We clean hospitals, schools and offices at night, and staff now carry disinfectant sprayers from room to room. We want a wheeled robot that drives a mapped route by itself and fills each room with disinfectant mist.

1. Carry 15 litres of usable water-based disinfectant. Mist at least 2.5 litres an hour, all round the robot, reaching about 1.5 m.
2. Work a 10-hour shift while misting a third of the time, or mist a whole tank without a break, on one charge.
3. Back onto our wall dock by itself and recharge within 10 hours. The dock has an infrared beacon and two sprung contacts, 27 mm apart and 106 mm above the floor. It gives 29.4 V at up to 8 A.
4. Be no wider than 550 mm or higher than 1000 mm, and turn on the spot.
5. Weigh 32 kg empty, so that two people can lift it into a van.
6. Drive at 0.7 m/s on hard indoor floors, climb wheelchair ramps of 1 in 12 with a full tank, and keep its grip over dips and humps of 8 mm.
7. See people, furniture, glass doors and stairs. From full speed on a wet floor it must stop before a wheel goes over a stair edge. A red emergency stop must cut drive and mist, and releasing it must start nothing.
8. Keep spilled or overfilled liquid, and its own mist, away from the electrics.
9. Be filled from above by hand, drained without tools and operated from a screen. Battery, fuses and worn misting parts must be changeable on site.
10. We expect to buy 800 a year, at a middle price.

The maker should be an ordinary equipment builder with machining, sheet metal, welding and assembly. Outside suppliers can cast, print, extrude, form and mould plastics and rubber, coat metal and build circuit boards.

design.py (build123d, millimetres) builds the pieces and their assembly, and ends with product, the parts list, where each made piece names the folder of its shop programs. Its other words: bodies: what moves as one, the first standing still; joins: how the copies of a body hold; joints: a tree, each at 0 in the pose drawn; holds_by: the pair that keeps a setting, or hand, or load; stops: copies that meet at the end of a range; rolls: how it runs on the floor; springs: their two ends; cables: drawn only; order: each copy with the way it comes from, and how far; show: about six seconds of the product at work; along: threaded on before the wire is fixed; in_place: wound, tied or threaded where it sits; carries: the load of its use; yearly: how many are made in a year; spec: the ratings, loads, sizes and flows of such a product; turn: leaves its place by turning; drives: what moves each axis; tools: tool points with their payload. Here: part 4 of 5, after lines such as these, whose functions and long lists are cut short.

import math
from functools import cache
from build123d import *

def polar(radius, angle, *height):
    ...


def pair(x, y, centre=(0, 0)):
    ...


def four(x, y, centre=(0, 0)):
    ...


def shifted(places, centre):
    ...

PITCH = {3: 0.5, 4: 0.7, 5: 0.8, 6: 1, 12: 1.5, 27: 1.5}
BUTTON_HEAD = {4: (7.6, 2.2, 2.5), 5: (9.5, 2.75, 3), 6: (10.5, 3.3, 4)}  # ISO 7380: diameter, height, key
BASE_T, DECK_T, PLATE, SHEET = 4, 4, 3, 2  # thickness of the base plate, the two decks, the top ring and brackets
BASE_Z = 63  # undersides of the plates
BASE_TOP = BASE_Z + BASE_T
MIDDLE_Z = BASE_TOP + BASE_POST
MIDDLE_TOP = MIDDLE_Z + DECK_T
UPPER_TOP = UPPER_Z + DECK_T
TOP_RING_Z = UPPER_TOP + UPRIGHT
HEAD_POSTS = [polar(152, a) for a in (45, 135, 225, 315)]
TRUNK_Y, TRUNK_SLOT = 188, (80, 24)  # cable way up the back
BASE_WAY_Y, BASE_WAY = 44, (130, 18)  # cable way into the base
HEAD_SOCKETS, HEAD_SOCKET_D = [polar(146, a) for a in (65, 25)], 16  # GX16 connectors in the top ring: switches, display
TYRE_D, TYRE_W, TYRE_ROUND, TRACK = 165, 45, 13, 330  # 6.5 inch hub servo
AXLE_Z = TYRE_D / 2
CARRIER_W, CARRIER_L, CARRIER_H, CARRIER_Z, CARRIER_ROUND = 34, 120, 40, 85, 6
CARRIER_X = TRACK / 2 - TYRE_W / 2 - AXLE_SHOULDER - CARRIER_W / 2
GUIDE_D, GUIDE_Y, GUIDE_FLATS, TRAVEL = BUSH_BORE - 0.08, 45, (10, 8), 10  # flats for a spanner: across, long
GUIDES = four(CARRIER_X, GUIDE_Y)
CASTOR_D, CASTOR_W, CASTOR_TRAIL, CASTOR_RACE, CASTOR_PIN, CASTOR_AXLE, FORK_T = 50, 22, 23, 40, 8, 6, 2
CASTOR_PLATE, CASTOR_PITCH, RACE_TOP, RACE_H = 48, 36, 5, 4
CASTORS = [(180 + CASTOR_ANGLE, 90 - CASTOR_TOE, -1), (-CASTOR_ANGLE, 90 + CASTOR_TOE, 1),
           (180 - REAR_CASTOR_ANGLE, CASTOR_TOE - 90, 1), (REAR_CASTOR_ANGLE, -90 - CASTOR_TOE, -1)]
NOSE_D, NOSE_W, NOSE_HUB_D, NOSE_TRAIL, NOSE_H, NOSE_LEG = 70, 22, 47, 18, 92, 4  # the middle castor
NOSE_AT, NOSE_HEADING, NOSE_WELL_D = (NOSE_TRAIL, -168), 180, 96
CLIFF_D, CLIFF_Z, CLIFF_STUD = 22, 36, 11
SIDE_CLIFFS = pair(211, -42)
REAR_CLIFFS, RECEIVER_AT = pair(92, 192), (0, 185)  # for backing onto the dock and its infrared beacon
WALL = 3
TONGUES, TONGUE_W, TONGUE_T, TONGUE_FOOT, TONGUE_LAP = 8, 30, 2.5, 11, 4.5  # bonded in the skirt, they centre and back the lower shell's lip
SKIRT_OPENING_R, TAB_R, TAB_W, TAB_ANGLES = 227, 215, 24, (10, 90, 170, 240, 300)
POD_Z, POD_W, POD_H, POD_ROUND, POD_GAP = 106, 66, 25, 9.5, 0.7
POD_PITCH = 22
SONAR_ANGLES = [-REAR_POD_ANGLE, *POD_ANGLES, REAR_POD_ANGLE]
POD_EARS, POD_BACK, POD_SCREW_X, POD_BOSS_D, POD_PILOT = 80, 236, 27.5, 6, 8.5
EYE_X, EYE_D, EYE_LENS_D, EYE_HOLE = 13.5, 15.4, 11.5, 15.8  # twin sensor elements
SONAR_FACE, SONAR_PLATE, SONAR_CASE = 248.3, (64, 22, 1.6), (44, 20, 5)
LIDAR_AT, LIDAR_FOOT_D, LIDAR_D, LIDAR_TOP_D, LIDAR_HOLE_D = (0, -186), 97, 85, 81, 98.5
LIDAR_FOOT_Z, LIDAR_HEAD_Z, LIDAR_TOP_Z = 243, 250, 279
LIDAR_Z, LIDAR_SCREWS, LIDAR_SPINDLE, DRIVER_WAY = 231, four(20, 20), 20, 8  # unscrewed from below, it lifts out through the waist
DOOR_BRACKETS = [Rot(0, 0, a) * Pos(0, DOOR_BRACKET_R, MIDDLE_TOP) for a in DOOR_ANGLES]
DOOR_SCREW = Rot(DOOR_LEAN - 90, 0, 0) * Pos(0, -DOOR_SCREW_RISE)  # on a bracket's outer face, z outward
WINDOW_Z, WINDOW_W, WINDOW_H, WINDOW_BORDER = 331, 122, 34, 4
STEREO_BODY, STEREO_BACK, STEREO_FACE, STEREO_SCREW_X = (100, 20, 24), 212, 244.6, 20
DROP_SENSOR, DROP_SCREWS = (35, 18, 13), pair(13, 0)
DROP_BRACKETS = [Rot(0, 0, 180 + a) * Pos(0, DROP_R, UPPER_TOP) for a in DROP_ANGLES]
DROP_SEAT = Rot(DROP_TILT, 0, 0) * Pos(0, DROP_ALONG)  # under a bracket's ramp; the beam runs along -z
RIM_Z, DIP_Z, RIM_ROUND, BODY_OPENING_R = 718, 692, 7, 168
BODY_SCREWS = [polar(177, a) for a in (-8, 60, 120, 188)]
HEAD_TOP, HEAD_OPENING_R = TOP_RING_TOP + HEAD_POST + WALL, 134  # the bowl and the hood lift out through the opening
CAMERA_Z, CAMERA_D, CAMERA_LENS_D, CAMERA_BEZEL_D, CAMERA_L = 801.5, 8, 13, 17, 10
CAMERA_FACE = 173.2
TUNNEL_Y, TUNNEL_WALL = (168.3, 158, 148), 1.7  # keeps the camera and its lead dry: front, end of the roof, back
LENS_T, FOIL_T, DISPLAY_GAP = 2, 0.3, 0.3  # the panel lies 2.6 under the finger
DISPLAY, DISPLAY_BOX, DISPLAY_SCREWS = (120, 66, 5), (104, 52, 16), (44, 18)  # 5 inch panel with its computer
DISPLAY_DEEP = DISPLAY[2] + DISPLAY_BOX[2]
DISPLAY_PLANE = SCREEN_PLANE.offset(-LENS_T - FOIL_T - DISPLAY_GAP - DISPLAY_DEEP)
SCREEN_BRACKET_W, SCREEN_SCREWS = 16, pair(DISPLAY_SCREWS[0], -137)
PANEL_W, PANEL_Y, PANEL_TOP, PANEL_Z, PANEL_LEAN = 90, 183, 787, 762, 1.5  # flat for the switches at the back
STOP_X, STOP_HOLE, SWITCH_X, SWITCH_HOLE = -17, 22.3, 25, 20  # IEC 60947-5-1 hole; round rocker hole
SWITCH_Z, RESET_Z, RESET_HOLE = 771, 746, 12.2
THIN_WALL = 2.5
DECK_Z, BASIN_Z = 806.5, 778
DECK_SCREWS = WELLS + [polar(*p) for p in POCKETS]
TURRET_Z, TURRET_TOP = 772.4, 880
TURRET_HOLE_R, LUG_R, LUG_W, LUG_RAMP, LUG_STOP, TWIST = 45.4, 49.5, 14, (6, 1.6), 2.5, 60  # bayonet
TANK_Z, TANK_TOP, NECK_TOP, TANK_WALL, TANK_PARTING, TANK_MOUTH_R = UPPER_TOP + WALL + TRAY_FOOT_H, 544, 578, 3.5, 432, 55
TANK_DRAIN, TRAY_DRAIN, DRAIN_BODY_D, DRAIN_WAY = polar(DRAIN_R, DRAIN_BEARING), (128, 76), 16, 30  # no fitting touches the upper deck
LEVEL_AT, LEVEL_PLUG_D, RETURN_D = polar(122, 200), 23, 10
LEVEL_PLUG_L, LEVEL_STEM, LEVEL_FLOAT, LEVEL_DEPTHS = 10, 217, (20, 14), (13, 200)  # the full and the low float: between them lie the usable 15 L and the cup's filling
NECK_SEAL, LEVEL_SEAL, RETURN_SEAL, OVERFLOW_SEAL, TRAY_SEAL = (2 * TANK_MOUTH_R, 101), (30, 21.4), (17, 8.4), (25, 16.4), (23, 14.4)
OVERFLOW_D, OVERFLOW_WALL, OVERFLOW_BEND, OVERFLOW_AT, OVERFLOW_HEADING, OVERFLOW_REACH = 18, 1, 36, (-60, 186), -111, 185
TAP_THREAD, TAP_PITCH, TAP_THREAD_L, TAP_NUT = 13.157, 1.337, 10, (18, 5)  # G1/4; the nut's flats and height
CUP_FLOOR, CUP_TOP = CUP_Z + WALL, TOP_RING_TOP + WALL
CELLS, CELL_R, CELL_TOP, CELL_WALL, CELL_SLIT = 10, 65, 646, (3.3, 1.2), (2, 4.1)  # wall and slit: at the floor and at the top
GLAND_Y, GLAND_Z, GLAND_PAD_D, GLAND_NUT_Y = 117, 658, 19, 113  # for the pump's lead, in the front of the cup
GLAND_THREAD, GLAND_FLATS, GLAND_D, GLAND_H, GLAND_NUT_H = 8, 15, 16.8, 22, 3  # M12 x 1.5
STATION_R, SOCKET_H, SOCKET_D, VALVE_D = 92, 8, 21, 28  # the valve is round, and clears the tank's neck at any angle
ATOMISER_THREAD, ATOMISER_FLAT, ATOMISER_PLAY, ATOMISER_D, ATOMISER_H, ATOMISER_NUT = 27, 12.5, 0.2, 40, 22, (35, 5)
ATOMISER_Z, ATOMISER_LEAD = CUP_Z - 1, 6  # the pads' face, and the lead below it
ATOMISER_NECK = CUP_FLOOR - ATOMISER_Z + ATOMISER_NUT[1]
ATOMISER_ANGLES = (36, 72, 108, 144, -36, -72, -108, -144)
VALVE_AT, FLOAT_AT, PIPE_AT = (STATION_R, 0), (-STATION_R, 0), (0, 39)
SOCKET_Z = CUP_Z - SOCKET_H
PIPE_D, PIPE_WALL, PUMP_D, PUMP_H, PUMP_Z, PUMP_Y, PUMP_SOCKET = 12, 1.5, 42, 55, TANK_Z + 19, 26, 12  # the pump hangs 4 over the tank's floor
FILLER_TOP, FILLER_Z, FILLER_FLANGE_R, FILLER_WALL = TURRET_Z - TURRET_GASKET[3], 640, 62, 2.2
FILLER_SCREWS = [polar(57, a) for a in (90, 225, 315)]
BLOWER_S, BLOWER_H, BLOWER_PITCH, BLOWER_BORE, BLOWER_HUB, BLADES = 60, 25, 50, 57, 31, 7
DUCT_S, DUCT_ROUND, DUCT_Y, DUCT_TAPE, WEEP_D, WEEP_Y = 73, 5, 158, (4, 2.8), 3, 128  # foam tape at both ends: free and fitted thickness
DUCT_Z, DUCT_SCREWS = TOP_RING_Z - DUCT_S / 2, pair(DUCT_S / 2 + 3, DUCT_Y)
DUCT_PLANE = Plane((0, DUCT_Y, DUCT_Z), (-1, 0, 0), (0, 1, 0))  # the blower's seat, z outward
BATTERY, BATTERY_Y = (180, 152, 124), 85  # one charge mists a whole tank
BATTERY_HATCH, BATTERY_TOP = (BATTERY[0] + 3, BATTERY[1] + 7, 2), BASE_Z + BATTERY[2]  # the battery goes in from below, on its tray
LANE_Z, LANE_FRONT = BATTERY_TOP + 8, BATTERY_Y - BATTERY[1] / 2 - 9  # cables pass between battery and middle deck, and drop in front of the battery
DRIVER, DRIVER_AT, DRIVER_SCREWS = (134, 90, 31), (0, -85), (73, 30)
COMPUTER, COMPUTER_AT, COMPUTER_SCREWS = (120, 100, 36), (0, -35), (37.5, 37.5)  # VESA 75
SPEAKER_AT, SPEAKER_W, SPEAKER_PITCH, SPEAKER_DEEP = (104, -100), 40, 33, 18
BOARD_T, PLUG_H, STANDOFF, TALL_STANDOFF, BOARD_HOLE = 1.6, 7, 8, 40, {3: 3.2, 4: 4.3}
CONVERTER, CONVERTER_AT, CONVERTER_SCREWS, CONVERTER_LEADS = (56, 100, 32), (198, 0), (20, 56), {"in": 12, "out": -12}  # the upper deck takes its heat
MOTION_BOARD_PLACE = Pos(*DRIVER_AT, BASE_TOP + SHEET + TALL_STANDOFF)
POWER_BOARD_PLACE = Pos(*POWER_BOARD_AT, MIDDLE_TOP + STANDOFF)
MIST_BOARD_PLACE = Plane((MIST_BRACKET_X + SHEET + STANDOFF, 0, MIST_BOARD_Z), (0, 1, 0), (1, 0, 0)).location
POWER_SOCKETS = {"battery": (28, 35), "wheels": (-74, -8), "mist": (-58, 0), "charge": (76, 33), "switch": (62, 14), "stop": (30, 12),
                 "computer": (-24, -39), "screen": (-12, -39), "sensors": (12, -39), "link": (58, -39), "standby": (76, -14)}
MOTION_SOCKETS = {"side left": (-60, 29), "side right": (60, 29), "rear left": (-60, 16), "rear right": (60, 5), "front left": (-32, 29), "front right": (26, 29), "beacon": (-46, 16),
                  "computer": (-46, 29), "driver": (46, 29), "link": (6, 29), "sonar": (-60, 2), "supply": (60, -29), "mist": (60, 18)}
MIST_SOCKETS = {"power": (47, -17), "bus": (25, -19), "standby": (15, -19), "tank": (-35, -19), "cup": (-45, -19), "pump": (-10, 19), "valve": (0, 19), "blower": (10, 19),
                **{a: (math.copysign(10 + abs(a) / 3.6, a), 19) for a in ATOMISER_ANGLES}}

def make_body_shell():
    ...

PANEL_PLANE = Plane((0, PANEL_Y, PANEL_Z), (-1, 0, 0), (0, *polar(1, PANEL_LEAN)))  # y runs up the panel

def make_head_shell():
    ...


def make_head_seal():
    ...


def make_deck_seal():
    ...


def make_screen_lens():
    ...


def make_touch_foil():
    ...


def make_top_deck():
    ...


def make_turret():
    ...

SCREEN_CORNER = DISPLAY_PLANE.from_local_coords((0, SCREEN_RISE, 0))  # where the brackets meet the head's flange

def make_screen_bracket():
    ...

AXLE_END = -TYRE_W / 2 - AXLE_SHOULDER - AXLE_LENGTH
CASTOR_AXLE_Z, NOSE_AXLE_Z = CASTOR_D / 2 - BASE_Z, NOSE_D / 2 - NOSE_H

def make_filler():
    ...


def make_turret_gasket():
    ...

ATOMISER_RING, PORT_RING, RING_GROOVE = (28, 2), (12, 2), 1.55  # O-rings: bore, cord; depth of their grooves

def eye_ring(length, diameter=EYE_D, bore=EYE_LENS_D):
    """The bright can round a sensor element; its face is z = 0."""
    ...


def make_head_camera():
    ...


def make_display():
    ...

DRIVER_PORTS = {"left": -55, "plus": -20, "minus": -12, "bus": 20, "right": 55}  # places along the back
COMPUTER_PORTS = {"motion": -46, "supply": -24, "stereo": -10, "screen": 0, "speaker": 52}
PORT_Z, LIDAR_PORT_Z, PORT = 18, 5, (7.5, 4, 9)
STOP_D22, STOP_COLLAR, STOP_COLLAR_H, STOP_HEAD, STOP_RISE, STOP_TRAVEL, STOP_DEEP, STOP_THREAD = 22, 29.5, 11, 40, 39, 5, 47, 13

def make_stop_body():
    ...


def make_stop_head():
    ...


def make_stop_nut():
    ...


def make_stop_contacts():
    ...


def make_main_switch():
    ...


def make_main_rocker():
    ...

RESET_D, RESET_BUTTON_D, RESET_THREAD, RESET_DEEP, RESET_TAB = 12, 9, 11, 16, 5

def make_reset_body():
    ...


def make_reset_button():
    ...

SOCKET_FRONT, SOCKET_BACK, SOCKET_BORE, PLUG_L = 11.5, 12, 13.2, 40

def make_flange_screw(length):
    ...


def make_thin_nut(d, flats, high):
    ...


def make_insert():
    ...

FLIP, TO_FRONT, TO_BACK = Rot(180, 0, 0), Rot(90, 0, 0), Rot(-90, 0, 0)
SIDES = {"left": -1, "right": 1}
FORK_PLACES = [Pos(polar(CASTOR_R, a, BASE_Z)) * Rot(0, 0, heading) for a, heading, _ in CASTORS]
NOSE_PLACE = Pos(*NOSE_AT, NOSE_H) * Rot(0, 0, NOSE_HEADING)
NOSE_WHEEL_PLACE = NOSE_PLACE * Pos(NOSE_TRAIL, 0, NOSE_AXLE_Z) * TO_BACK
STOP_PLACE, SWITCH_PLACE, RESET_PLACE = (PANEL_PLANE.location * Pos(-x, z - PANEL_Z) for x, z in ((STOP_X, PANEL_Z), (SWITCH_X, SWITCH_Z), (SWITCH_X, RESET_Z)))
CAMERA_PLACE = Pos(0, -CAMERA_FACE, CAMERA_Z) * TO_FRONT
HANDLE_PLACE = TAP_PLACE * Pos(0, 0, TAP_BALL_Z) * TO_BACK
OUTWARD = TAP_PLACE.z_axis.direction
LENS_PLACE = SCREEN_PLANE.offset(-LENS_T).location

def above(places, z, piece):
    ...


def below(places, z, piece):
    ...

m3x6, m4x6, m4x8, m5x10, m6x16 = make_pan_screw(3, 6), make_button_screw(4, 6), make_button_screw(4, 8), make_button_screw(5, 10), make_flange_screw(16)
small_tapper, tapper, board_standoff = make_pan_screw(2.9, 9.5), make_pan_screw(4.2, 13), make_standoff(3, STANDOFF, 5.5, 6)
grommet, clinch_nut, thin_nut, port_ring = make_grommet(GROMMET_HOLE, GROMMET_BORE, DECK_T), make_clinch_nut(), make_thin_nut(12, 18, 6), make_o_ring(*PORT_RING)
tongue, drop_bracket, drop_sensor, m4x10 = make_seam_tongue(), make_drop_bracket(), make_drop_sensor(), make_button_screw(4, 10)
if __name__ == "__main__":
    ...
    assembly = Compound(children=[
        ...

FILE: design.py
        make_body_shell(),  # Body shell-1
        *above(BODY_SCREWS, RIM_Z, m4x8),  # Body screw
        make_head_shell(),  # Head shell-1
        make_head_seal(),  # Head seal-1
        make_deck_seal(),  # Deck seal-1
        *above(HEAD_POSTS, HEAD_TOP, make_flange_screw(12)),  # Head screw
        *above(DECK_SCREWS, HEAD_TOP, make_insert()),  # Deck insert
        LENS_PLACE * make_screen_lens(),  # Screen lens-1
        LENS_PLACE * make_touch_foil(),  # Touch foil-1
        DISPLAY_PLANE.location * make_display(),  # Display-1
        *above(pair(DISPLAY_SCREWS[0], SCREEN_CORNER.Y), SCREEN_CORNER.Z, make_screen_bracket()),  # Screen bracket
        *[DISPLAY_PLANE.location * screw for screw in below(four(*DISPLAY_SCREWS), -SHEET, m3x6)],  # Display screw
        *below(SCREEN_SCREWS, SCREEN_CORNER.Z - SHEET, clinch_nut),  # Screen bracket nut
        *above(SCREEN_SCREWS, HEAD_TOP, m4x8),  # Screen bracket screw
        CAMERA_PLACE * make_head_camera(),  # Head camera-1
        CAMERA_PLACE * Pos(0, 0, 1.4) * eye_ring(1.4, CAMERA_BEZEL_D, CAMERA_LENS_D),  # Camera bezel-1
        STOP_PLACE * make_stop_body(),  # Stop body-1
        STOP_PLACE * make_stop_head(),  # Stop head-1
        STOP_PLACE * Pos(0, 0, -WALL) * FLIP * make_stop_nut(),  # Stop nut-1
        STOP_PLACE * make_stop_contacts(),  # Stop contacts-1
        SWITCH_PLACE * make_main_switch(),  # Main switch-1
        SWITCH_PLACE * make_main_rocker(),  # Main rocker-1
        RESET_PLACE * make_reset_body(),  # Reset body-1
        RESET_PLACE * make_reset_button(),  # Reset button-1
        RESET_PLACE * Pos(0, 0, -WALL) * FLIP * make_thin_nut(RESET_D, 14, 2),  # Reset nut-1
        make_top_deck(),  # Top deck-1
        *above(DECK_SCREWS, HEAD_TOP + THIN_WALL, m4x10),  # Top deck screw
        make_filler(),  # Filler-1
        *above(FILLER_SCREWS, BASIN_Z, small_tapper),  # Filler screw
        Pos(0, 0, FILLER_TOP) * make_turret_gasket(),  # Turret gasket-1
        make_turret(),  # Turret-1
    ])


# ---------------------------------------------------------------- harness

def lead(d, colour, *corners, first="chassis"):
    """A cable along straight runs, bent at 3.4 diameters."""
    spots = [Vector(corner) for corner in corners]
    ways = [(b - a).normalized() for a, b in zip(spots, spots[1:])]
    through = [[first, spots[0], ways[0]]]
    for spot, before, after in zip(spots[1:], ways, ways[1:]):
        back = 3.4 * d * math.tan(math.radians(before.get_angle(after)) / 2)
        through += [["chassis", spot - before * back, before], ["chassis", spot + after * back, after]]
    through.append(["chassis", spots[-1], ways[-1]])
    return {"d": d, "finish": colour + " plastic", "through": through}


def socket(place, at, over, aside=0):
    """A board's socket, and the point in line above it at the height z = `over`."""
    foot = (place * Pos(at[0] + aside, at[1], BOARD_T + PLUG_H)).position
    return [foot, (foot.X, foot.Y, over)]


def round_about(radius, z, start, end, step=25):
    steps = max(1, round(abs(end - start) / step))
    return [polar(radius, start + (end - start) * k / steps, z) for k in range(steps + 1)]

def harness():
    power = lambda name, over, aside=0: socket(POWER_BOARD_PLACE, POWER_SOCKETS[name], over, aside)
    motion = lambda name, over: socket(MOTION_BOARD_PLACE, MOTION_SOCKETS[name], over)
    at_pod = lambda angle, x, z=POD_Z + 6: (Rot(0, 0, angle) * Pos(x, SONAR_PLATE[2] + SONAR_CASE[2] / 2 - POD_BACK, z)).position
    on_display = lambda x, y, z=0: DISPLAY_PLANE.from_local_coords((x, y, z))
    port_z, driver_z, lane_z = MIDDLE_TOP + PORT_Z, BASE_TOP + PORT_Z, ATOMISER_Z - ATOMISER_LEAD
    computer_y, driver_y = COMPUTER_AT[1] + COMPUTER[1] / 2 + PORT[1], DRIVER_AT[1] + DRIVER[1] / 2 + PORT[1]
    box, pod_end, contact_y = DISPLAY_BOX[1] / 2, SONAR_CASE[0] / 2, POD_BACK - SHEET - 1.6

    def computer(name, to_z):
        x = COMPUTER_PORTS[name]
        return [(x, computer_y, port_z), (x, BASE_WAY_Y, port_z), (x, BASE_WAY_Y, to_z)]

    def over_battery(x):
        """From under the cable way to the battery's front."""
        return [(x, BASE_WAY_Y, LANE_Z), (x, LANE_FRONT, LANE_Z)]

    def mist(name, down_to, aside=0):
        """Out of a socket of the mist board and down; the upper row hangs in front of the lower."""
        x, y = MIST_SOCKETS[name]
        plug, knee = ((MIST_BOARD_PLACE * Pos(x + aside, y, out)).position for out in (BOARD_T + PLUG_H, 29 if y > 0 else 23))
        return [plug, knee, (knee.X, knee.Y, down_to)]

    def converter(name, aside, out):
        return [(CONVERTER_AT[0] + CONVERTER_LEADS[name] + aside, CONVERTER[1] / 2 + y, UPPER_TOP + PORT_Z) for y in (0, out)]

    def to_head(x, z, k, dx, dy=0):
        """Up the trunk to a socket in the top ring."""
        at = shifted([(dx, dy)], HEAD_SOCKETS[k])[0]
        by = [polar(152 + dx, 52, 604), (*at, 620)] if k else [(*at, 625)]
        return [(x, TRUNK_Y, z), (x, TRUNK_Y, 520 - 30 * k), (x + 55, 178, 590 - 40 * k), *by, (*at, TOP_RING_Z - SOCKET_BACK)]

    def from_plug(k, z, dx, dy=0):
        at = shifted([(dx, dy)], HEAD_SOCKETS[k])[0]
        return [(*at, TOP_RING_Z + PLUG_L), (*at, z)]

    def to_front(x, z, radius, end):
        """Up the trunk, and round the tray's left side."""
        return [(x, TRUNK_Y, z), (x, TRUNK_Y, 342), (-48, radius + 7, 342), *round_about(radius, 342, 122, end)]

    cables = []
    for colour, s in (("red", -1), ("black", 1)):
        battery_y, pole, x = BATTERY_Y + BATTERY[1] / 2 - 12, DRIVER_PORTS["plus" if s < 0 else "minus"], 3.6 * s - 57
        tab_z, tab_x = SWITCH_Z - 3.5 * s, SWITCH_X + 2.5 * s
        cables += [
            lead(4, colour, (12 * s, battery_y, BATTERY_TOP), (12 * s, battery_y, MIDDLE_Z - 4), (3.6 * s, TRUNK_Y, MIDDLE_Z - 4), (3.6 * s, TRUNK_Y, 252), *power("battery", 252, 3.6 * s)[::-1]),
            lead(4, colour, *power("wheels", 258, 3.6 * s), (x, BASE_WAY_Y, 258), *over_battery(x), (pole, LANE_FRONT, 125), (pole, LANE_FRONT, driver_z), (pole, driver_y, driver_z)),
            lead(3.4, colour, *power("mist", 258, 2.5 * s), (30 + 2.5 * s, TRUNK_Y, 258), (30 + 2.5 * s, TRUNK_Y, 362 - 3 * s), *round_about(212, 362 - 3 * s, 62, 32), *converter("in", 3 * s, 30)[::-1]),
            lead(3.4, colour, *converter("out", 3 * s, 18), (179, 60 + 2.5 * s, 576), *mist("power", 600, 2.5 * s)[::-1]),
            lead(3, colour, (EYE_X * s, contact_y, POD_Z + BUTTON_HEAD[4][0] / 2), (EYE_X * s, contact_y, 140), (2 * s + 25, TRUNK_Y, 165), (2 * s + 25, TRUNK_Y, 244 - 2 * s), *power("charge", 244 - 2 * s, 2.5 * s)[::-1]),
            lead(2.2, colour, *power("switch", 264, 2 * s), *to_head(1.5 * s - 1, 264, 0, 3, 1.5 * s)),
            lead(2.2, colour, *from_plug(0, tab_z, 3, 1.5 * s), (SWITCH_X, 140, tab_z), (SWITCH_X, PANEL_Y - 22, tab_z)),
            lead(1.8, colour, *from_plug(0, RESET_Z, s - 1, -3.5), (tab_x, 143 + s, RESET_Z), (tab_x, PANEL_Y - RESET_DEEP - RESET_TAB + 0.5, RESET_Z)),
        ]
    for colour, s in (("red", -1), ("black", 1)):  # twin leads of the mist unit
        aside, coil_z = 1.25 * s, SOCKET_Z - 12
        cables += [
            lead(1.8, colour, *mist("valve", coil_z, aside), (VALVE_AT[0] + VALVE_D / 2, aside, coil_z)),
            lead(1.8, colour, *mist("cup", 561, aside), *round_about(164 - aside, 561, -28, -162), (FLOAT_AT[0], aside, 561), (FLOAT_AT[0], aside, SOCKET_Z)),
        ]
    for colour, aside in (("yellow", -2.5), ("green", 0), ("black", 2.5)):
        at = shifted([(0, aside)], LEVEL_AT)[0]
        cables.append(lead(1.8, colour, *mist("tank", 569, aside), *round_about(163 - aside, 569, -22, -147), (*at, 569), (*at, TANK_TOP + 9)))
    for k, (side, s) in enumerate(SIDES.items()):
        x, axle_end, stud = DRIVER_PORTS[side], TRACK / 2 + AXLE_END, BASE_Z + CLIFF_STUD
        way_x, over, seat = MOTION_SOCKETS[f"front {side}"][0], 287 - 4 * k, DROP_BRACKETS[k] * DROP_SEAT
        across = [polar(196, a, 342) for a in (255, 275)] * k
        cables += [
            {"d": 7, "finish": "black rubber", "through": [[f"{side} carrier", (s * axle_end, 0, AXLE_Z), (-s, 0, 0)], ["chassis", (x, driver_y, driver_z), (0, -1, 0)]]},
            lead(3, "grey", *motion(f"side {side}", 160), (s * 75, 0, 192), (s * 160, 0, 192), (*SIDE_CLIFFS[k], 192), (*SIDE_CLIFFS[k], stud)),
            lead(3, "grey", *motion(f"rear {side}", 148), (s * 100, -20, 148), (*REAR_CLIFFS[k], 148), (*REAR_CLIFFS[k], stud)),
            lead(3, "grey", *motion(f"front {side}", LANE_Z), (way_x, BASE_WAY_Y, LANE_Z), (way_x, BASE_WAY_Y, over), *to_front(6 * k - 24, over, 209 + 5 * k, 215 + 20 * k), *across,
                 *[(seat * Pos(DROP_SENSOR[0] / 2 + aside, 0, -DROP_SENSOR[2] / 2)).position for aside in (20, 0)]),
        ]
    for a, b in zip(SONAR_ANGLES, SONAR_ANGLES[1:]):  # the chain lies along the skirt's wall, outside the base plate's rim
        along = round_about(238, POD_Z + 6, a - 90 + POD_PITCH / 2, b - 90 - POD_PITCH / 2) if b - a > POD_PITCH else [at_pod(a, 45)]
        cables.append(lead(3, "grey", at_pod(a, pod_end), *along, at_pod(b, -pod_end)))
    foil_y, foil_z, loop_x, loop_z = DISPLAY[1] / 2, DISPLAY_DEEP + DISPLAY_GAP + FOIL_T / 2, 156, 592  # the leads of pump and blower loop under the mist board
    first_pod, bus, feed_x, pump_top, blower_y = SONAR_ANGLES[0], DRIVER_PORTS["bus"], POWER_SOCKETS["sensors"][0], PUMP_Z + PUMP_H, DUCT_Y + BLOWER_H / 2
    cables += [
        lead(4, "blue", *computer("motion", LANE_Z), *motion("computer", LANE_Z)[::-1]),
        lead(4, "blue", *motion("driver", 140), (bus, 0, 140), (bus, 0, driver_z), (bus, driver_y, driver_z)),
        lead(3, "grey", *computer("speaker", LANE_Z), (*SPEAKER_AT, LANE_Z), (*SPEAKER_AT, BASE_TOP + SPEAKER_DEEP)),
        lead(3, "grey", *motion("sonar", 156), (-100, -20, 156), (*REAR_CLIFFS[0], 156), *[at_pod(first_pod, -42, z) for z in (156, POD_Z + 6)], at_pod(first_pod, -pod_end)),
        lead(3, "grey", *motion("beacon", 148), (-24, -65, 148), *over_battery(-24)[::-1], (-24, 170, LANE_Z), (*RECEIVER_AT, 148), (*RECEIVER_AT, BASE_Z + CLIFF_STUD)),
        lead(3.6, "red", *power("sensors", 246), (feed_x, BASE_WAY_Y, 246), *over_battery(feed_x), *motion("supply", 145)[::-1]),
        lead(5, "grey", *power("link", 250), (20, BASE_WAY_Y, 250), *over_battery(20), *motion("link", LANE_Z)[::-1]),
        lead(4, "blue", (0, COMPUTER_AT[1] - COMPUTER[1] / 2 - PORT[1], port_z), (0, -100, port_z), (0, -126, LIDAR_Z + LIDAR_PORT_Z), (0, LIDAR_AT[1] + LIDAR_FOOT_D / 2 - 4, LIDAR_Z + LIDAR_PORT_Z)),
        lead(3.6, "red", *computer("supply", 256), *power("computer", 256)[::-1]),
        lead(4, "blue", *motion("mist", LANE_Z), (36, BASE_WAY_Y, LANE_Z), (36, BASE_WAY_Y, 278), (21, TRUNK_Y, 278), (21, TRUNK_Y, 376), *round_about(208, 376, 65, 25), (202, 25, 376), *mist("bus", 560)[::-1]),
        lead(3, "red", *power("standby", 284), (21, TRUNK_Y - 7, 284), (21, TRUNK_Y - 7, 383), *round_about(212, 383, 65, 25), (208, 15, 383), *mist("standby", 560)[::-1]),
        lead(4, "blue", *computer("stereo", 279), *to_front(-30, 279, 204, 240), (-40, -178, WINDOW_Z), (-40, -STEREO_BACK, WINDOW_Z)),
        lead(4, "blue", *computer("screen", 274), *to_head(14, 274, 1, 2.2)),
        lead(3.6, "red", *power("screen", 269), *to_head(8, 269, 1, -2.2)),
        lead(5, "yellow", *power("stop", 275), *to_head(-8, 275, 0, -2)),
        lead(4, "blue", *from_plug(1, 735, 2.2), *round_about(171, 735, 15, -55), on_display(24, -16, -22), on_display(24, -16)),
        lead(3.6, "red", *from_plug(1, 741, -2.2), *round_about(171, 741, 15, -55), on_display(10, -9, -22), on_display(10, -9)),
        lead(3.6, "yellow", *from_plug(0, 727, -2, 1), (STOP_X + 5, 148, 727), (STOP_X + 5, 148, PANEL_Z - 19)),
        lead(1.6, "grey", (0, CAMERA_L - CAMERA_FACE, CAMERA_Z), (0, -TUNNEL_Y[1], CAMERA_Z), (0, -151, 793), on_display(0, box, 3)),
        lead(FOIL_T, "orange", *[on_display(-20, y, z) for y, z in ((-foil_y, foil_z), (-foil_y - 1.2, foil_z), (-foil_y - 1.2, 12), (-box, 12))]),  # the touch foil's tail
        lead(4, "black", *mist("pump", loop_z), (loop_x, -10, loop_z), (loop_x, -45, loop_z), *round_about(162, loop_z, -45, -70), (0, -158, loop_z), (0, -158, GLAND_Z),
             (0, -CELL_R - 1, GLAND_Z), (0, -45, 631), (0, PUMP_Y - 14, 631), (0, PUMP_Y - 14, pump_top)),
        lead(4, "black", *mist("blower", loop_z), (loop_x, 10, loop_z), (loop_x, 70, loop_z), *round_about(162, DUCT_Z, 40, 52), (80, blower_y, DUCT_Z), (BLOWER_S / 2, blower_y, DUCT_Z)),
        lead(9, "clear", (*TRAY_DRAIN, UPPER_TOP - 28), (*TRAY_DRAIN, BASE_Z - 4)),
    ]
    for angle in ATOMISER_ANGLES:
        lane = 143 + abs(angle) / 9
        start = math.degrees(math.asin(MIST_SOCKETS[angle][0] / lane))
        cables.append(lead(3, "black", *mist(angle, lane_z), *round_about(lane, lane_z, start, angle, 12), polar(STATION_R + ATOMISER_D / 2 + 3, angle, lane_z)))
    return cables


# ---------------------------------------------------------------- product

def each(name, count=None, numbers=None):
    return [f"{name}-{k}" for k in numbers or range(1, count + 1)]


def made(name, material, finish, **more):
    return {name: {"folder": name.lower().replace(" ", "_"), "material": material, "finish": finish, **more}}


def unit(bought, *parts):
    """The pieces of one bought unit: name, material, finish, grams and threads."""
    return {name: {"bought": bought, "material": material, "finish": finish, "grams": grams, **({"threads": threads} if threads else {})} for name, material, finish, grams, *threads in parts}


def thread(male, d, start, end, at=(0, 0), pitch=None):
    return {"male": male, "d": d, "pitch": pitch or PITCH[d], "from": [*at, start], "to": [*at, end]}


def standard(size, *names):
    return {name: {"bought": size} for name in names}


def alike(bought, material, finish, grams, *names, threads=()):
    return {k: v for name in names for k, v in unit(bought, (name, material, finish, grams, *threads)).items()}


def stainless(size, *names):
    return {name: {"bought": size, "material": "stainless steel 316"} for name in names}


def put(copies, way=(0, 0, 1), travel=40):
    return {"put": [copies] if isinstance(copies, str) else copies, "from": way, "travel": travel}


def group(name, *steps):
    return {"group": name, "steps": list(steps)}


def hinge(name, on, moves, place, **more):
    return {"name": name, "type": "hinge", "on": on, "moves": moves, "at": place.position, "axis": place.z_axis.direction, **more}


WHITE, GLOSS, SATIN, BLACK = "#eceef5 plastic", "#0b0b0c plastic", "#212122 plastic", "black plastic"
FROM_BELOW, FROM_FRONT, FROM_BACK = (0, 0, -1), (0, -1, 0), (0, 1, 0)
CASTOR_NAMES = ("front left", "front right", "rear left", "rear right")
CASTOR_THREADS = [thread(False, 5, 0, -RACE_TOP, at) for at in four(CASTOR_PITCH / 2, CASTOR_PITCH / 2)]


def hub(k):
    return [f"Hub {part}-{k}" for part in ("stator", "winding", "encoder", "rotor", "tyre")] + each("Hub bearing", numbers=(2 * k - 1, 2 * k))


def wheel_module(k, side):
    both = lambda name: each(name, numbers=(k, k + 2))
    return [group(f"{side} wheel module", {"put": [f"Wheel carrier-{k}"]}, put(both("Guide tube"), travel=50), put(both("Upper bush")), put(both("Lower bush"), FROM_BELOW), put(hub(k), FROM_BELOW, 180),
                  put(f"Axle cap-{k}", FROM_BELOW), put(both("Axle screw"), FROM_BELOW), put(both("Guide rod"), travel=130), put(both("Rebound stop"), FROM_BELOW)),
            put(f"@{side} wheel module", travel=120), put(both("Base screw"), FROM_BELOW),  # a spanner holds each guide by its flats
            put(both("Bump stop")), put(both("Wheel spring"), travel=90)]


def pod_steps(k, angle):
    inward, two = polar(1, 90 + angle, 0), lambda name: each(name, numbers=(2 * k - 1, 2 * k))
    return [put(f"Pod-{k}", inward), put([f"Sonar-{k}", *two("Sonar can")], inward), put(two("Sonar screw"), inward)]


def drop_steps(k, place):
    up, two = (place * DROP_SEAT).z_axis.direction, lambda name: each(name, numbers=(2 * k - 1, 2 * k))
    return [group(f"front cliff sensor {k}", {"put": [f"Drop bracket-{k}"]}, put(f"Front cliff sensor-{k}", -up), put(two("Drop sensor screw"), up)),
            put(f"@front cliff sensor {k}", travel=70), put(two("Drop bracket screw"))]


def by_the_opening(copy, at, lift):
    """Reached through the head's opening."""
    return {"put": [copy], "path": [[0, 0, lift], [-at[0] / 3, -at[1] / 3, 0], [0, 0, 160]]}


def scene(turns, seconds, out, back=0, bump=0):
    moves = {"roll": out - back, "lidar": 360 * turns, "blower": 1080 * turns, **{f"{side} suspension": bump for side in SIDES}}
    for name, heading, d in (*[(name, c[1], CASTOR_D) for name, c in zip(CASTOR_NAMES, CASTORS)], ("nose", NOSE_HEADING, NOSE_D)):
        moves |= {f"{name} swivel": (270 - heading) % 360 - 180 + 180 * bool(back), f"{name} castor": round(math.degrees(2 * (out + back) / d))}
    return {"move": moves, "seconds": seconds}


product = {
    "name": "Wheeled disinfection robot",
    "yearly": 800,
    "pieces": {
        **made("Skirt", "ABS", SATIN), **made("Pod", "ABS", "#1a1a1b plastic"), **made("Lower shell", "ABS", WHITE), **made("Service door", "ABS", WHITE), **made("Sensor ring", "ABS", WHITE),
        **made("Window", "PC", GLOSS), **made("Band", "ABS", GLOSS), **made("Body shell", "ABS", WHITE), **made("Head shell", "PC-ABS", GLOSS),
        **made("Screen lens", "PC", "#131316 plastic"), **made("Top deck", "ABS", "#151517 plastic"), **made("Turret", "ABS", GLOSS), **made("Seam tongue", "ABS", SATIN), **made("Tap recess", "ABS", WHITE), **made("Air duct", "ABS", BLACK),
        **made("Base plate", "mild steel S235", "black paint"), **made("Castor bridge", "mild steel S235", "black paint"),
        **{k: v for name in ("Middle deck", "Upper deck", "Top ring", "Tank strap", "Lidar bracket", "Stereo bracket", "Screen bracket", "Drop bracket", "Mist bracket", "Battery tray", "Battery strap")
           for k, v in made(name, "aluminium 5052-H32", "aluminium").items()},
        **{k: v for name in ("Base post", "Waist post", "Upright", "Head post", "Guide tube", "Wheel carrier", "Axle cap") for k, v in made(name, "aluminium 6061-T6", "aluminium").items()},
        **made("Door bracket", "mild steel S235", "zinc steel"),
        **made("Guide rod", "stainless steel 303", "stainless steel"), **made("Wheel spring", "spring steel", "blackened steel"),
        **made("Rebound stop", "rubber NR", "black rubber"), **made("Bump stop", "rubber NR", "black rubber"), **made("Tank buffer", "rubber EPDM", "black rubber"),
        **made("Contact plate", "acetal (POM)", BLACK), **made("Charge contact", "brass C360", "nickel"),
        **made("Drip tray", "PP", "grey plastic"), **made("Tank", "HDPE", "#dfe6e4 plastic"), **made("Pump pipe", "PP", "grey plastic"), **made("Overflow pipe", "stainless steel 316", "stainless steel"),
        **made("Mist cup", "PP", "#9fb7c9 plastic", threads=[thread(False, 12, SOCKET_Z, CUP_FLOOR, at) for at in (VALVE_AT, FLOAT_AT)]),
        **made("Mist hood", "PP", "#9fb7c9 plastic"), **made("Mist bowl", "PP", BLACK), **made("Filler", "PP", BLACK),
        **{k: v for name in ("Hood gasket", "Bowl gasket", "Turret gasket", "Battery pad", "Tank pad") for k, v in made(name, "foam", "black foam").items()},
        **made("Power board", "FR4", "green"), **made("Motion board", "FR4", "green"), **made("Mist board", "FR4", "green"),
        **unit("hub servo motor 6.5 inch, 24 V 150 W, 6.5 N m, 1024 line encoder, with tyre",
               ("Hub stator", "steel", "steel", 1050), ("Hub winding", "copper", "copper", 380), ("Hub encoder", "FR4", "green plastic", 20),
               ("Hub rotor", "aluminium", "black paint", 950), ("Hub bearing", "bearing steel", "steel", 40), ("Hub tyre", "rubber", "black rubber", 320)),
        **unit("swivel castor with side brake, 50 x 22 polyurethane, plate 48 x 48, 40 kg", ("Castor plate", "steel", "black paint", 65, *CASTOR_THREADS),
               ("Castor fork", "zinc steel", "chrome", 90), ("Castor lever", "zinc steel", "chrome", 7), ("Castor wheel", "polyurethane", "black rubber", 45)),
        **unit("single-leg swivel castor, 70 x 22 rubber on nylon, plate 48 x 48, 40 kg", ("Nose plate", "steel", "black paint", 65, *CASTOR_THREADS),
               ("Nose fork", "zinc steel", "zinc steel", 98), ("Nose hub", "PA6", "white plastic", 39), ("Nose tyre", "rubber", "#1d1d1e rubber", 52)),
        **{k: v for name in ("Upper bush", "Lower bush") for k, v in unit("flanged composite bush 12 x 14 x 12, flange 20", (name, "mild steel strip with sintered bronze and PTFE lining", "tin-plated steel", 4.9)).items()},
        **unit("lithium-ion battery pack 25.2 V 55 Ah, 7S11P, 30 A, charge 15 A, with protection board and thermistor", ("Battery", "ABS", "blue plastic", 6100)),
        **unit("two-channel hub servo driver, 24 V, 15 A a channel, 30 A peak, CAN, with dynamic braking", ("Servo driver", "aluminium", "black paint", 420)),
        **unit("potted buck-boost converter, 18 to 36 V in, 24 V 10 A regulated out, IP67", ("Mist converter", "aluminium", "aluminium", 300)),
        **unit("navigation computer, fanless, 12 V 15 W, with Wi-Fi and 4G", ("Computer", "aluminium", "dark grey paint", 560, *[thread(False, 4, 0, 7, at) for at in four(*COMPUTER_SCREWS)])),
        **unit("spinning lidar with brushless motor, 30 m, 10 Hz, 5 V 2.5 W", ("Lidar base", "aluminium", "black paint", 170, *[thread(False, 3, 0, 6, at) for at in LIDAR_SCREWS]), ("Lidar head", "PC", GLOSS, 90)),
        **unit("twin ultrasonic range sensor, 40 kHz, 5 V, RS485", ("Sonar", "ABS", "#2b2b2e plastic", 14), ("Sonar can", "aluminium", "aluminium", 2)),
        **unit("stereo camera module, USB, 5 V 2 W", ("Stereo camera", "aluminium", "#17171d plastic", 70, *[{"male": False, "d": 3, "pitch": 0.5, "from": [x, -STEREO_BACK, z], "to": [x, -STEREO_BACK - 6, z]} for x, z in pair(STEREO_SCREW_X, WINDOW_Z)]),
               ("Stereo lens ring", "aluminium", "steel", 1.5)),
        **unit("barrel camera module 8 mm, USB, 5 V 0.5 W", ("Head camera", "PC", "#262a5c plastic", 1.5), ("Camera bezel", "aluminium", "chrome", 0.4)),
        **unit("infrared cliff sensor, M12 x 1 stud, 5 V", ("Cliff sensor", "ABS", SATIN, 14, thread(True, 12, 0, CLIFF_STUD, pitch=1))),
        **unit("time-of-flight range sensor, 2 degree beam, 0.2 to 8 m, 100 Hz, switch output, 5 V 0.35 W", ("Front cliff sensor", "ABS", SATIN, 7, *[thread(False, 3, 0, -6, at) for at in DROP_SCREWS])),
        **unit("twin infrared receiver for a dock's beacon, M12 x 1 stud, 5 V", ("Dock receiver", "ABS", SATIN, 14, thread(True, 12, 0, CLIFF_STUD, pitch=1))),
        **unit("self-adhesive capacitive touch foil, 5 inch, with tail", ("Touch foil", "PET", "clear", 3.3)),
        **unit("5 inch display with ARM computer 2 + 16 GB and touch controller, 12 V 6 W", ("Display", "glass", "#101014 plastic", 260, *[thread(False, 3, 0, 6, at) for at in four(*DISPLAY_SCREWS)])),
        **unit("voice loudspeaker with square flange, 40 mm, 8 ohm, 3 W", ("Speaker", "zinc steel", "zinc steel", 38)),
        **unit("latching mushroom emergency stop switch for a 22 hole, head 40, two NC contact blocks", ("Stop body", "pa6", "yellow plastic", 14, thread(True, STOP_D22, -0.5, -STOP_THREAD, pitch=1.5)),
               ("Stop head", "pa6", "red plastic", 14), ("Stop nut", "pa6", "grey plastic", 4, thread(False, STOP_D22, 0, 6, pitch=1.5)), ("Stop contacts", "pa6", "grey plastic", 28)),
        **unit("round rocker switch, hole 20, on-off, 10 A, sealed", ("Main switch", "pa6", BLACK, 4), ("Main rocker", "pc", BLACK, 1.6)),
        **unit("panel push button 12 mm, momentary, flush, sealed, 2 A", ("Reset body", "stainless steel", "stainless steel", 7, thread(True, RESET_D, 0, -RESET_THREAD, pitch=0.75)),
               ("Reset button", "stainless steel", "blue paint", 1.5), ("Reset nut", "brass", "nickel", 1, thread(False, RESET_D, 0, 2, pitch=0.75))),
        **{k: v for name, pins in (("Switch", 8), ("Display", 6)) for k, v in (
            unit(f"GX aviation connector, 16 mm panel socket, {pins} pins, 125 V, 5 A", (f"{name} socket", "zinc", "nickel", 8, thread(True, HEAD_SOCKET_D, 0, SOCKET_FRONT, pitch=1)))
            | unit(f"GX aviation plug GX16-{pins}, keyed, with screwed ring and cable clamp", (f"{name} plug", "zinc", "nickel", 18, thread(False, HEAD_SOCKET_D, PLATE + 3, SOCKET_FRONT, pitch=1)))).items()},
        **unit("panel nut M16 x 1", ("Socket nut", "brass", "nickel", 1.4, thread(False, HEAD_SOCKET_D, 0, 2, pitch=1))),
        **unit("ultrasonic atomiser, changeable 20 mm disc, 1.7 MHz, with oscillator, 24 V 24 W, 0.4 L/h, M27 neck with flat and ring nut", ("Atomiser", "stainless steel 316", "stainless steel", 60, thread(True, ATOMISER_THREAD, 0, ATOMISER_NECK)),
               ("Atomiser nut", "stainless steel 316", "stainless steel", 14, thread(False, ATOMISER_THREAD, 0, ATOMISER_NUT[1]))),
        **unit("submersible bottom-suction pump, 24 V 5 W, 4 L/min, outlet with collet and O-ring for 12 mm pipe", ("Pump", "PP", BLACK, 110)),
        **unit("coaxial solenoid drain valve, open at rest, 24 V 3 W, M12", ("Cup valve", "PP", "white plastic", 55, thread(True, 12, 0, SOCKET_H + WALL))),
        **unit("float switch, M12", ("Cup float", "PP", "white plastic", 10, thread(True, 12, 0, -SOCKET_H - WALL))),
        **unit(f"twin float switch, stem {LEVEL_STEM}, push-in plug 23", ("Tank floats", "PP", "white plastic", 40)),
        **unit("sealed axial fan with brushless motor, 60 x 60 x 25, 24 V 2 W, 38 m3/h, IP68", ("Blower frame", "PBT-GF30", BLACK, 38), ("Blower rotor", "PBT-GF30", "dark grey plastic", 26)),
        **unit("fan filter 60 mm: guard, washable pad and clip-on cover", ("Filter guard", "PP", BLACK, 3), ("Filter pad", "foam", "dark grey foam", 0.5), ("Filter cover", "PP", BLACK, 4)),
        **unit("spin-weld hose tail, hose 8", ("Tank outlet", "HDPE", "white plastic", 4)),
        **unit("spin-weld hose tail, hose 6", ("Tray outlet", "PP", "white plastic", 3)),
        **unit("bulkhead mini ball valve, G1/4 neck and nut, two tails for hose 8, T handle", ("Drain tap", "PP", "grey plastic", 11, thread(True, TAP_THREAD, 0, -TAP_THREAD_L, pitch=TAP_PITCH)),
               ("Tap handle", "PP", "red plastic", 2.5), ("Tap nut", "PP", "grey plastic", 0.7, thread(False, TAP_THREAD, 0, TAP_NUT[1], pitch=TAP_PITCH))),
        **unit("push-fit stem elbow for pipe 18, with collet and O-ring", ("Overflow elbow", "PP", "grey plastic", 20)),
        **unit("cable gland M12 x 1.5, IP68, cable 3 to 6.5, with sealing ring and lock nut", ("Pump gland", "pa6", "grey plastic", 4, thread(True, 12, 0, -GLAND_THREAD)),
               ("Gland nut", "pa6", "grey plastic", 0.4, thread(False, 12, 0, GLAND_NUT_H))),
        **unit("silicone hose 8 x 12, cut to length", ("Drain hose", "silicone", "clear", 7)),
        **unit("ear clip for hose 12", ("Hose clip", "stainless steel 316", "stainless steel", 2)),
        **unit("push-on duckbill valve for pipe 18", ("Duckbill", "rubber EPDM", "black rubber", 5)),
        **unit("brass spacer bolt M3, 8 high", ("Power board standoff", "brass", "brass", 1.7, thread(True, 3, 0, -6), thread(False, 3, STANDOFF, STANDOFF - 6))),
        **standard("STANDOFF M3x10", "Mist board standoff"), **standard("INSERT M4x8", "Deck insert"),
        **unit("brass spacer bolt M4, 40 high", ("Body standoff", "brass", "brass", 14, thread(True, 4, 0, -8), thread(False, 4, TALL_STANDOFF, TALL_STANDOFF - 8))),
        **unit("brass spacer M4, 40 high, tapped at both ends", ("Driver standoff", "brass", "brass", 12, thread(False, 4, 0, 8), thread(False, 4, TALL_STANDOFF, TALL_STANDOFF - 8))),
        **unit("push-in grommet with tapered lip, hole 20, bore 15, panel 4", ("Drain grommet", "rubber EPDM", "black rubber", 1.8)),
        **unit("push-in grommet with tapered lip, hole 24, for pipe 18, panel 4", ("Pipe grommet", "rubber EPDM", "black rubber", 2.4)),
        **unit("slit grommet, hole 12, cable 4, panel 3", ("Blower grommet", "rubber EPDM", "black rubber", 1)),
        **alike("self-adhesive EPDM foam tape 3.5 x 4, cut to length", "foam", "black foam", 0.6, "Duct seal", "Intake seal"),
        **unit("self-adhesive EPDM foam tape 3 x 3, cut to length", ("Head seal", "foam", "black foam", 1.5)),
        **unit("self-adhesive EPDM foam tape 3 x 1.5, cut to length", ("Deck seal", "foam", "black foam", 0.7)),

        **{k: v for name, (hole, bore), grams in (("Neck seal", NECK_SEAL, 15), ("Level seal", LEVEL_SEAL, 3), ("Return seal", RETURN_SEAL, 1.5), ("Overflow seal", OVERFLOW_SEAL, 2.7), ("Tray seal", TRAY_SEAL, 2.3))
           for k, v in unit(f"push-in tank grommet, hole {hole}, bore {bore}, wall 3 to 4", (name, "rubber EPDM", "black rubber", grams)).items()},
        **alike("edge grommet strip for 4 mm sheet, cut to length", "rubber EPDM", "black rubber", 2.5, "Trunk edging", "Base edging"),
        **{name: {"bought": "ORING {}x{}".format(*size), "material": "rubber EPDM"} for name, size in (("Atomiser seal", ATOMISER_RING), ("Valve seal", PORT_RING), ("Float seal", PORT_RING))},
        # Screws into metal have a nylon locking patch; those in the mist are stainless
        **standard("CLINCH M4", "Door nut", "Upper deck nut", "Top ring nut", "Screen bracket nut", "Mist bracket nut"), **standard("ISO4035 M12x1", "Cliff sensor nut", "Receiver nut"),
        **alike("button head screw with collar, ISO 7380-2, M6 x 16", "steel", "blackened steel", 4.8, "Base screw", "Middle deck screw", "Waist post screw", "Upper deck screw", "Upright screw",
                "Top ring screw", "Head post screw", threads=[thread(True, 6, 0, -16)]),
        **unit("knurled thumb screw M4 x 16, with collar, head 16 x 9.5", ("Hood screw", "stainless steel 316", "stainless steel", 9, thread(True, 4, 0, -16))),
        **unit("button head screw with collar, ISO 7380-2, M6 x 12", ("Head screw", "steel", "blackened steel", 4, thread(True, 6, 0, -12))),
        **standard("ISO7380 M5x10", "Castor screw"), **standard("ISO7380 M5x8", "Nose screw"), **standard("ISO7380 M4x6", "Battery strap screw", "Battery tray screw"),
        **standard("ISO7380 M4x8", "Bridge screw", "Motion board screw", "Skirt screw", "Contact screw", "Body screw", "Screen bracket screw", "Mist bracket screw"),
        **standard("ISO7380 M4x10", "Door screw", "Computer screw", "Tank strap screw"), **standard("ISO7380 M4x12", "Driver screw"), **standard("ISO4762 M6x35", "Axle screw"),
        **standard("ISO7045 M3x6", "Speaker screw", "Power board screw", "Mist board screw", "Stereo screw", "Stereo bracket screw", "Display screw", "Lidar screw", "Lidar bracket screw", "Door bracket screw",
                   "Drop sensor screw", "Drop bracket screw", "Converter screw"),
        **standard("TAPPING 2.9x9.5", "Sonar screw", "Contact plate screw"), **standard("TAPPING 4.2x13", "Shell screw", "Sensor ring screw", "Duct screw"),
        **stainless("TAPPING 2.9x9.5", "Filler screw", "Bowl screw"), **stainless("TAPPING 3.5x35", "Blower screw"), **stainless("ISO7380 M4x10", "Top deck screw"),
    },
    "bodies": {
        "chassis": ["Base plate-1"],
        **{f"{side} carrier": [f"Wheel carrier-{k}", f"Axle cap-{k}", *hub(k)[:3], *[copy for name in ("Axle screw", "Guide tube", "Upper bush", "Lower bush") for copy in each(name, numbers=(k, k + 2))]] for k, side in enumerate(SIDES, 1)},
        **{f"{side} rotor": hub(k)[3:] for k, side in enumerate(SIDES, 1)},
        **{f"{name} fork": [f"Castor fork-{k}", f"Castor lever-{k}"] for k, name in enumerate(CASTOR_NAMES, 1)},
        **{f"{name} roller": [f"Castor wheel-{k}"] for k, name in enumerate(CASTOR_NAMES, 1)},
        "nose fork": ["Nose fork-1"], "nose roller": ["Nose hub-1", "Nose tyre-1"],
        "lidar head": ["Lidar head-1"], "blower rotor": ["Blower rotor-1"], "stop head": ["Stop head-1"], "turret": ["Turret-1"], "tap handle": ["Tap handle-1"],
    },
    "joins": [
        *[[f"Guide tube-{k}", other, "press"] for k in range(1, 5) for other in (f"Wheel carrier-{2 - k % 2}", f"Upper bush-{k}", f"Lower bush-{k}")],
        *[[f"{end} stop-{k}", f"Guide rod-{k}", "press"] for end in ("Rebound", "Bump") for k in range(1, 5)],
        *[[copy, "Skirt-1", "glue"] for copy in each("Pod", len(SONAR_ANGLES) + 1) + each("Seam tongue", TONGUES)],
        ["Window-1", "Sensor ring-1", "glue"], ["Band-1", "Sensor ring-1", "glue"], ["Touch foil-1", "Screen lens-1", "glue"], ["Tap recess-1", "Lower shell-1", "glue"],
        *[[copy, "Head shell-1", "glue"] for copy in ("Screen lens-1", "Head camera-1", "Head seal-1", "Deck seal-1")],
        ["Duct seal-1", "Air duct-1", "glue"], ["Intake seal-1", "Air duct-1", "glue"],
        *[[pad, "Battery strap-1", "glue"] for pad in each("Battery pad", 2)], ["Bowl gasket-1", "Top deck-1", "glue"],
        ["Hood gasket-1", "Mist hood-1", "press"],  # stretched over the hood's lip
        *[[f"Tank pad-{k}", f"Tank strap-{(k + 1) // 2}", "glue"] for k in range(1, 5)], *[[f"Tank buffer-{k}", f"Upright-{k}", "press"] for k in range(1, 5)],
        *[[copy, "Middle deck-1", "snap"] for copy in ("Drain grommet-1", "Pipe grommet-1", "Trunk edging-1", "Base edging-1")],
        ["Trunk edging-2", "Upper deck-1", "snap"], ["Pipe grommet-2", "Upper deck-1", "snap"], ["Tray seal-1", "Drip tray-1", "snap"],
        ["Blower grommet-1", "Air duct-1", "snap"], ["Main switch-1", "Head shell-1", "snap"],
        *[[f"{name} seal-1", "Tank-1", "snap"] for name in ("Neck", "Level", "Return", "Overflow")], ["Tank floats-1", "Level seal-1", "press"],
        ["Overflow elbow-1", "Overflow seal-1", "press"], ["Duckbill-1", "Overflow pipe-1", "press"],
        *[["Drain hose-1", tail, "press"] for tail in ("Tank outlet-1", "Drain tap-1")], *[[clip, "Drain hose-1", "clamp"] for clip in each("Hose clip", 2)],
        *[[insert, "Head shell-1", "press"] for insert in each("Deck insert", 4)], *[[copy, "Mist bracket-1", "press"] for copy in each("Mist bracket nut", 2) + each("Mist board standoff", 5)],
        *[[nut, f"{name}-1", "press"] for name, count in (("Upper deck", 4), ("Top ring", 10)) for nut in each(f"{name} nut", count)],
        *[[f"{nut} nut-{k}", f"{bracket} bracket-{k}", "press"] for nut, bracket in (("Door", "Door"), ("Screen bracket", "Screen")) for k in (1, 2)],
        ["Tank outlet-1", "Tank-1", "weld"], ["Tray outlet-1", "Drip tray-1", "weld"], ["Pump pipe-1", "Mist cup-1", "weld"],
        ["Pump-1", "Pump pipe-1", "press"], ["Overflow elbow-1", "Overflow pipe-1", "press"],  # a toothed collet and an O-ring in each socket hold and seal the pipe
    ],
    "joints": [
        # The springs press each wheel on the floor, which sets its height; it drops below 0 only in a dip
        *[joint for side, s in SIDES.items() for joint in (
            {"name": f"{side} suspension", "type": "slide", "on": "chassis", "moves": f"{side} carrier", "at": [s * CARRIER_X, 0, AXLE_Z], "axis": [0, 0, 1], "range": [-TRAVEL, TRAVEL], "holds_by": "load"},
            hinge(f"{side} wheel", f"{side} carrier", f"{side} rotor", Pos(s * TRACK / 2, 0, AXLE_Z) * Rot(0, 90, 0)))],
        *[joint for name, place in zip(CASTOR_NAMES, FORK_PLACES) for joint in (
            hinge(f"{name} swivel", "chassis", f"{name} fork", place),
            hinge(f"{name} castor", f"{name} fork", f"{name} roller", place * Pos(CASTOR_TRAIL, 0, CASTOR_AXLE_Z) * TO_FRONT))],
        hinge("nose swivel", "chassis", "nose fork", NOSE_PLACE), hinge("nose castor", "nose fork", "nose roller", NOSE_WHEEL_PLACE * FLIP),
        hinge("lidar", "chassis", "lidar head", Pos(*LIDAR_AT, LIDAR_HEAD_Z)), hinge("blower", "chassis", "blower rotor", DUCT_PLANE.location),
        hinge("drain tap", "chassis", "tap handle", HANDLE_PLACE, range=[0, 90], holds_by=["Drain tap-1", "Tap handle-1"]),
        hinge("turret twist", "chassis", "turret", Pos(0, 0, TURRET_Z), range=[0, TWIST], holds_by=["Turret gasket-1", "Turret-1"]),
        {"name": "stop button", "type": "slide", "on": "chassis", "moves": "stop head", "at": STOP_PLACE.position, "axis": -PANEL_PLANE.z_dir, "range": [0, STOP_TRAVEL]},
    ],
    "stops": [
        *[{"joint": f"{side} suspension", "at": at, "between": [f"{bush} bush-{k}", f"{stop} stop-{k}"]} for k, side in enumerate(SIDES, 1) for at, bush, stop in ((TRAVEL, "Upper", "Bump"), (-TRAVEL, "Lower", "Rebound"))],
        *[{"joint": "turret twist", "at": at, "between": ["Turret-1", "Top deck-1"]} for at in (0, TWIST)],
    ],
    "springs": [{"copy": f"Wheel spring-{k}", "from": ["left carrier" if x < 0 else "right carrier", [x, y, CARRIER_Z + CARRIER_H]], "to": ["chassis", [x, y, MIDDLE_Z]]} for k, (x, y) in enumerate(GUIDES, 1)],
    "drives": [
        *[{"joint": f"{side} wheel", "by": [f"Hub stator-{k}", f"Hub rotor-{k}"], "rated": 6.5, "peak": 13, "speed": 486, "brake": False} for k, side in enumerate(SIDES, 1)],
        {"joint": "lidar", "by": ["Lidar base-1", "Lidar head-1"], "rated": 0.01, "peak": 0.02, "speed": 3600, "brake": False},
        {"joint": "blower", "by": ["Blower frame-1", "Blower rotor-1"], "rated": 0.003, "peak": 0.006, "speed": 27000, "brake": False},
    ],
    "tools": [{"on": "Tank-1", "at": [0, 0, TANK_PARTING], "payload_kg": 18}],
    "carries": [{"on": ["Tank-1"], "newtons": 180}],
    "rolls": {"along": FROM_FRONT, "wheels": [[f"{side} wheel", f"Hub tyre-{k}"] for k, side in enumerate(SIDES, 1)]},
    # Rails, all from the 25.2 V 55 Ah battery (21 to 29.4 V, 30 A) through the power board and its 30 A main fuse:
    #   wheels 24 V, stop relays K1 and K2 in series, 20 A fuse -> servo driver -> each hub servo by one cable (phases, Hall sensors, encoder); 12.5 A rated, 17 A peak
    #   mist 24 V, the same relays, 15 A fuse -> converter (10.2 A in from an empty pack, a steady 24 V out) -> mist board -> eight atomisers (8 A), pump, cup valve
    #   and blower (0.5 A), a resettable fuse and a cable each
    #   logic 24 V, 5 A fuse, main switch -> the relay coils, 12 V 3 A for computer and display (2.4 A), 5 V 3 A for the motion board and its sensors (0.8 A),
    #   and the mist board's controller and floats (standby cable, 0.03 A): the motion board's buzzer warns of a full tank when the robot is docked or stopped too
    #   charge 29.4 V 8 A from the two rear contacts (1.5 mm2 leads), through a 15 A fuse and three diodes side by side. Docked, the motion board drops the relays and may switch the 12 V off:
    #   a charge takes 9 hours with the computers on and 8 without
    # The stop button's two contacts lie in series, so that either drops K3, both 30 A DC relays and the precharge relay K4, and each 30 A relay alone cuts
    # wheels and mist; the computers stay on. K3 holds itself only after the reset button, so releasing the stop starts nothing. The motion board reads K3 and
    # the voltage behind each relay, which shows a welded contact, and closes K1 with K4, then K2 once the resistor behind K4 has charged the driver.
    # The hub servos have no friction brake: the driver holds them, and shorts their phases when its supply is cut; the castors' brakes park the robot.
    # The computer feeds and reads lidar, stereo camera and speaker, and talks to the display (Ethernet) and the motion board (serial), a cable each.
    # The motion board carries the inertial sensor, controls the servo driver (CAN), the mist board (RS485) and the power board (link cable), and feeds and
    # reads the sonar chain (RS485), the six cliff sensors and the dock receiver, a cable each.
    # The tank's and the cup's floats go to the mist board; the head camera and the touch foil go to the display. The head unplugs at two connectors.
    "cables": harness(),
    "order": [
        {"put": ["Base plate-1"]},
        *[put([f"Castor {part}-{k}" for part in ("plate", "fork", "lever", "wheel")], FROM_BELOW) for k in range(1, 5)], put(each("Castor screw", 16)),
        group("nose castor", {"put": ["Castor bridge-1"]}, put(["Nose plate-1", "Nose fork-1", "Nose hub-1", "Nose tyre-1"], FROM_BELOW), put(each("Nose screw", 4))),
        put("@nose castor", travel=80), put(each("Bridge screw", 4)), put(each("Cliff sensor", 4), FROM_BELOW), put(each("Cliff sensor nut", 4)),
        put("Dock receiver-1", FROM_BELOW), put("Receiver nut-1"), put("Speaker-1"), put(each("Speaker screw", 4)),
        group("motion board", {"put": ["Motion board-1"]}, put(each("Driver standoff", 4), FROM_BELOW), put(each("Motion board screw", 4))),
        put("Servo driver-1"), put("@motion board"), put(each("Driver screw", 4), FROM_BELOW),
        group("battery strap", {"put": ["Battery strap-1"]}, put(each("Battery pad", 2), FROM_BELOW, 140)), put("@battery strap"), put(each("Battery strap screw", 4)),
        *[step for k, side in enumerate(SIDES, 1) for step in wheel_module(k, side)],
        put(each("Base post", 4)), put(each("Base screw", numbers=range(5, 9)), FROM_BELOW),
        group("contacts", {"put": ["Contact plate-1"]}, put(each("Charge contact", 2), FROM_BACK), put(each("Contact screw", 2), FROM_FRONT)),
        group("skirt", {"put": ["Skirt-1"]}, *[step for k, angle in enumerate(SONAR_ANGLES, 1) for step in pod_steps(k, angle)],
              put(f"Pod-{len(SONAR_ANGLES) + 1}", FROM_FRONT), put("@contacts", FROM_FRONT), put(each("Contact plate screw", 2), FROM_FRONT), put(each("Seam tongue", TONGUES))),
        put("@skirt", FROM_BELOW, 140), put(each("Skirt screw", len(TAB_ANGLES)), FROM_BELOW),  # its leads are plugged in from above, while the base is open
        *[group(f"door bracket {k}", {"put": [f"Door bracket-{k}"]}, put(f"Door nut-{k}", -(place * DOOR_SCREW).z_axis.direction)) for k, place in enumerate(DOOR_BRACKETS, 1)],
        group("middle deck", {"put": ["Middle deck-1"]}, put(["Drain grommet-1", "Pipe grommet-1", "Trunk edging-1", "Base edging-1"]),
              put(each("Waist post", 4)), put(each("Waist post screw", 4), FROM_BELOW),
              put("Lidar bracket-1"), put(each("Lidar bracket screw", 4)), put(["Lidar base-1", "Lidar head-1"]), put(each("Lidar screw", 4), FROM_BELOW),
              put("Computer-1"), put(each("Computer screw", 4), FROM_BELOW), put("@door bracket 1"), put("@door bracket 2"), put(each("Door bracket screw", 4))),
        put("@middle deck"), put(each("Middle deck screw", 8)),
        put(each("Power board standoff", 6)), put("Power board-1"), put(each("Power board screw", 6)),
        group("tap recess", {"put": ["Tap recess-1"]}, put(["Drain tap-1", "Tap handle-1"], OUTWARD, 80), put("Tap nut-1", -OUTWARD)),
        group("lower shell", {"put": ["Lower shell-1"]}, put("@tap recess", -OUTWARD, 20)),
        group("waist covers", {"put": ["Sensor ring-1"]}, put("Window-1", FROM_BACK), put("@lower shell", FROM_BELOW), put(each("Shell screw", 3), FROM_BELOW)),
        put("@waist covers", travel=190),
        group("upper deck", {"put": ["Upper deck-1"]}, put(each("Upper deck nut", 4), FROM_BELOW), put(["Trunk edging-2", "Pipe grommet-2"]), put(each("Upright", 4)), put(each("Upright screw", 4), FROM_BELOW)),
        put("@upper deck", travel=70), put(each("Upper deck screw", 4)), put(each("Sensor ring screw", 4)),
        group("stereo camera", {"put": ["Stereo bracket-1"]}, put(["Stereo camera-1", *each("Stereo lens ring", 2)], FROM_FRONT), put(each("Stereo screw", 2), FROM_BACK)),
        {"put": ["@stereo camera"], "path": [[0, 14, 0], [0, 0, 60]]}, put(each("Stereo bracket screw", 2)),
        *[step for k, place in enumerate(DROP_BRACKETS, 1) for step in drop_steps(k, place)],
        put("Mist converter-1", travel=60), put(each("Converter screw", 4)),
        group("drip tray", {"put": ["Drip tray-1"]}, put("Tray outlet-1", FROM_BELOW), put("Tray seal-1")), put("@drip tray", travel=400), put(each("Tank buffer", 4), travel=340),
        group("tank", {"put": ["Tank-1"]}, put("Tank outlet-1", FROM_BELOW), put(["Neck seal-1", "Level seal-1", "Return seal-1", "Overflow seal-1"]), put("Tank floats-1", travel=220)),
        put("@tank", travel=400), put(each("Tank pad", 4), travel=150), put(each("Tank strap", 2), travel=380), put(each("Tank strap screw", 4)),
        group("overflow", {"put": ["Overflow pipe-1"]}, put("Overflow elbow-1", polar(1, OVERFLOW_HEADING, 0))), put("@overflow", travel=610), put("Duckbill-1", FROM_BELOW),
        group("drain hose", {"put": ["Drain hose-1"]}, put("Hose clip-1"), put("Hose clip-2", OUTWARD)), {"put": ["@drain hose"], "in_place": "threaded"},  # through the door's opening
        group("mist board", {"put": ["Mist bracket-1"]}, put(each("Mist bracket nut", 2), FROM_BELOW, 10), put(each("Mist board standoff", 5), (-1, 0, 0)),
              put("Mist board-1", (1, 0, 0)), put(each("Mist board screw", 5), (1, 0, 0))),
        group("air duct", {"put": ["Air duct-1"]}, put("Duct seal-1", FROM_FRONT), put("Blower grommet-1", (1, 0, 0)), put(["Blower frame-1", "Blower rotor-1"], FROM_BACK, 60),
              put("Filter guard-1", FROM_BACK), put(each("Blower screw", 4), FROM_BACK, 60), put("Intake seal-1", FROM_BACK)),
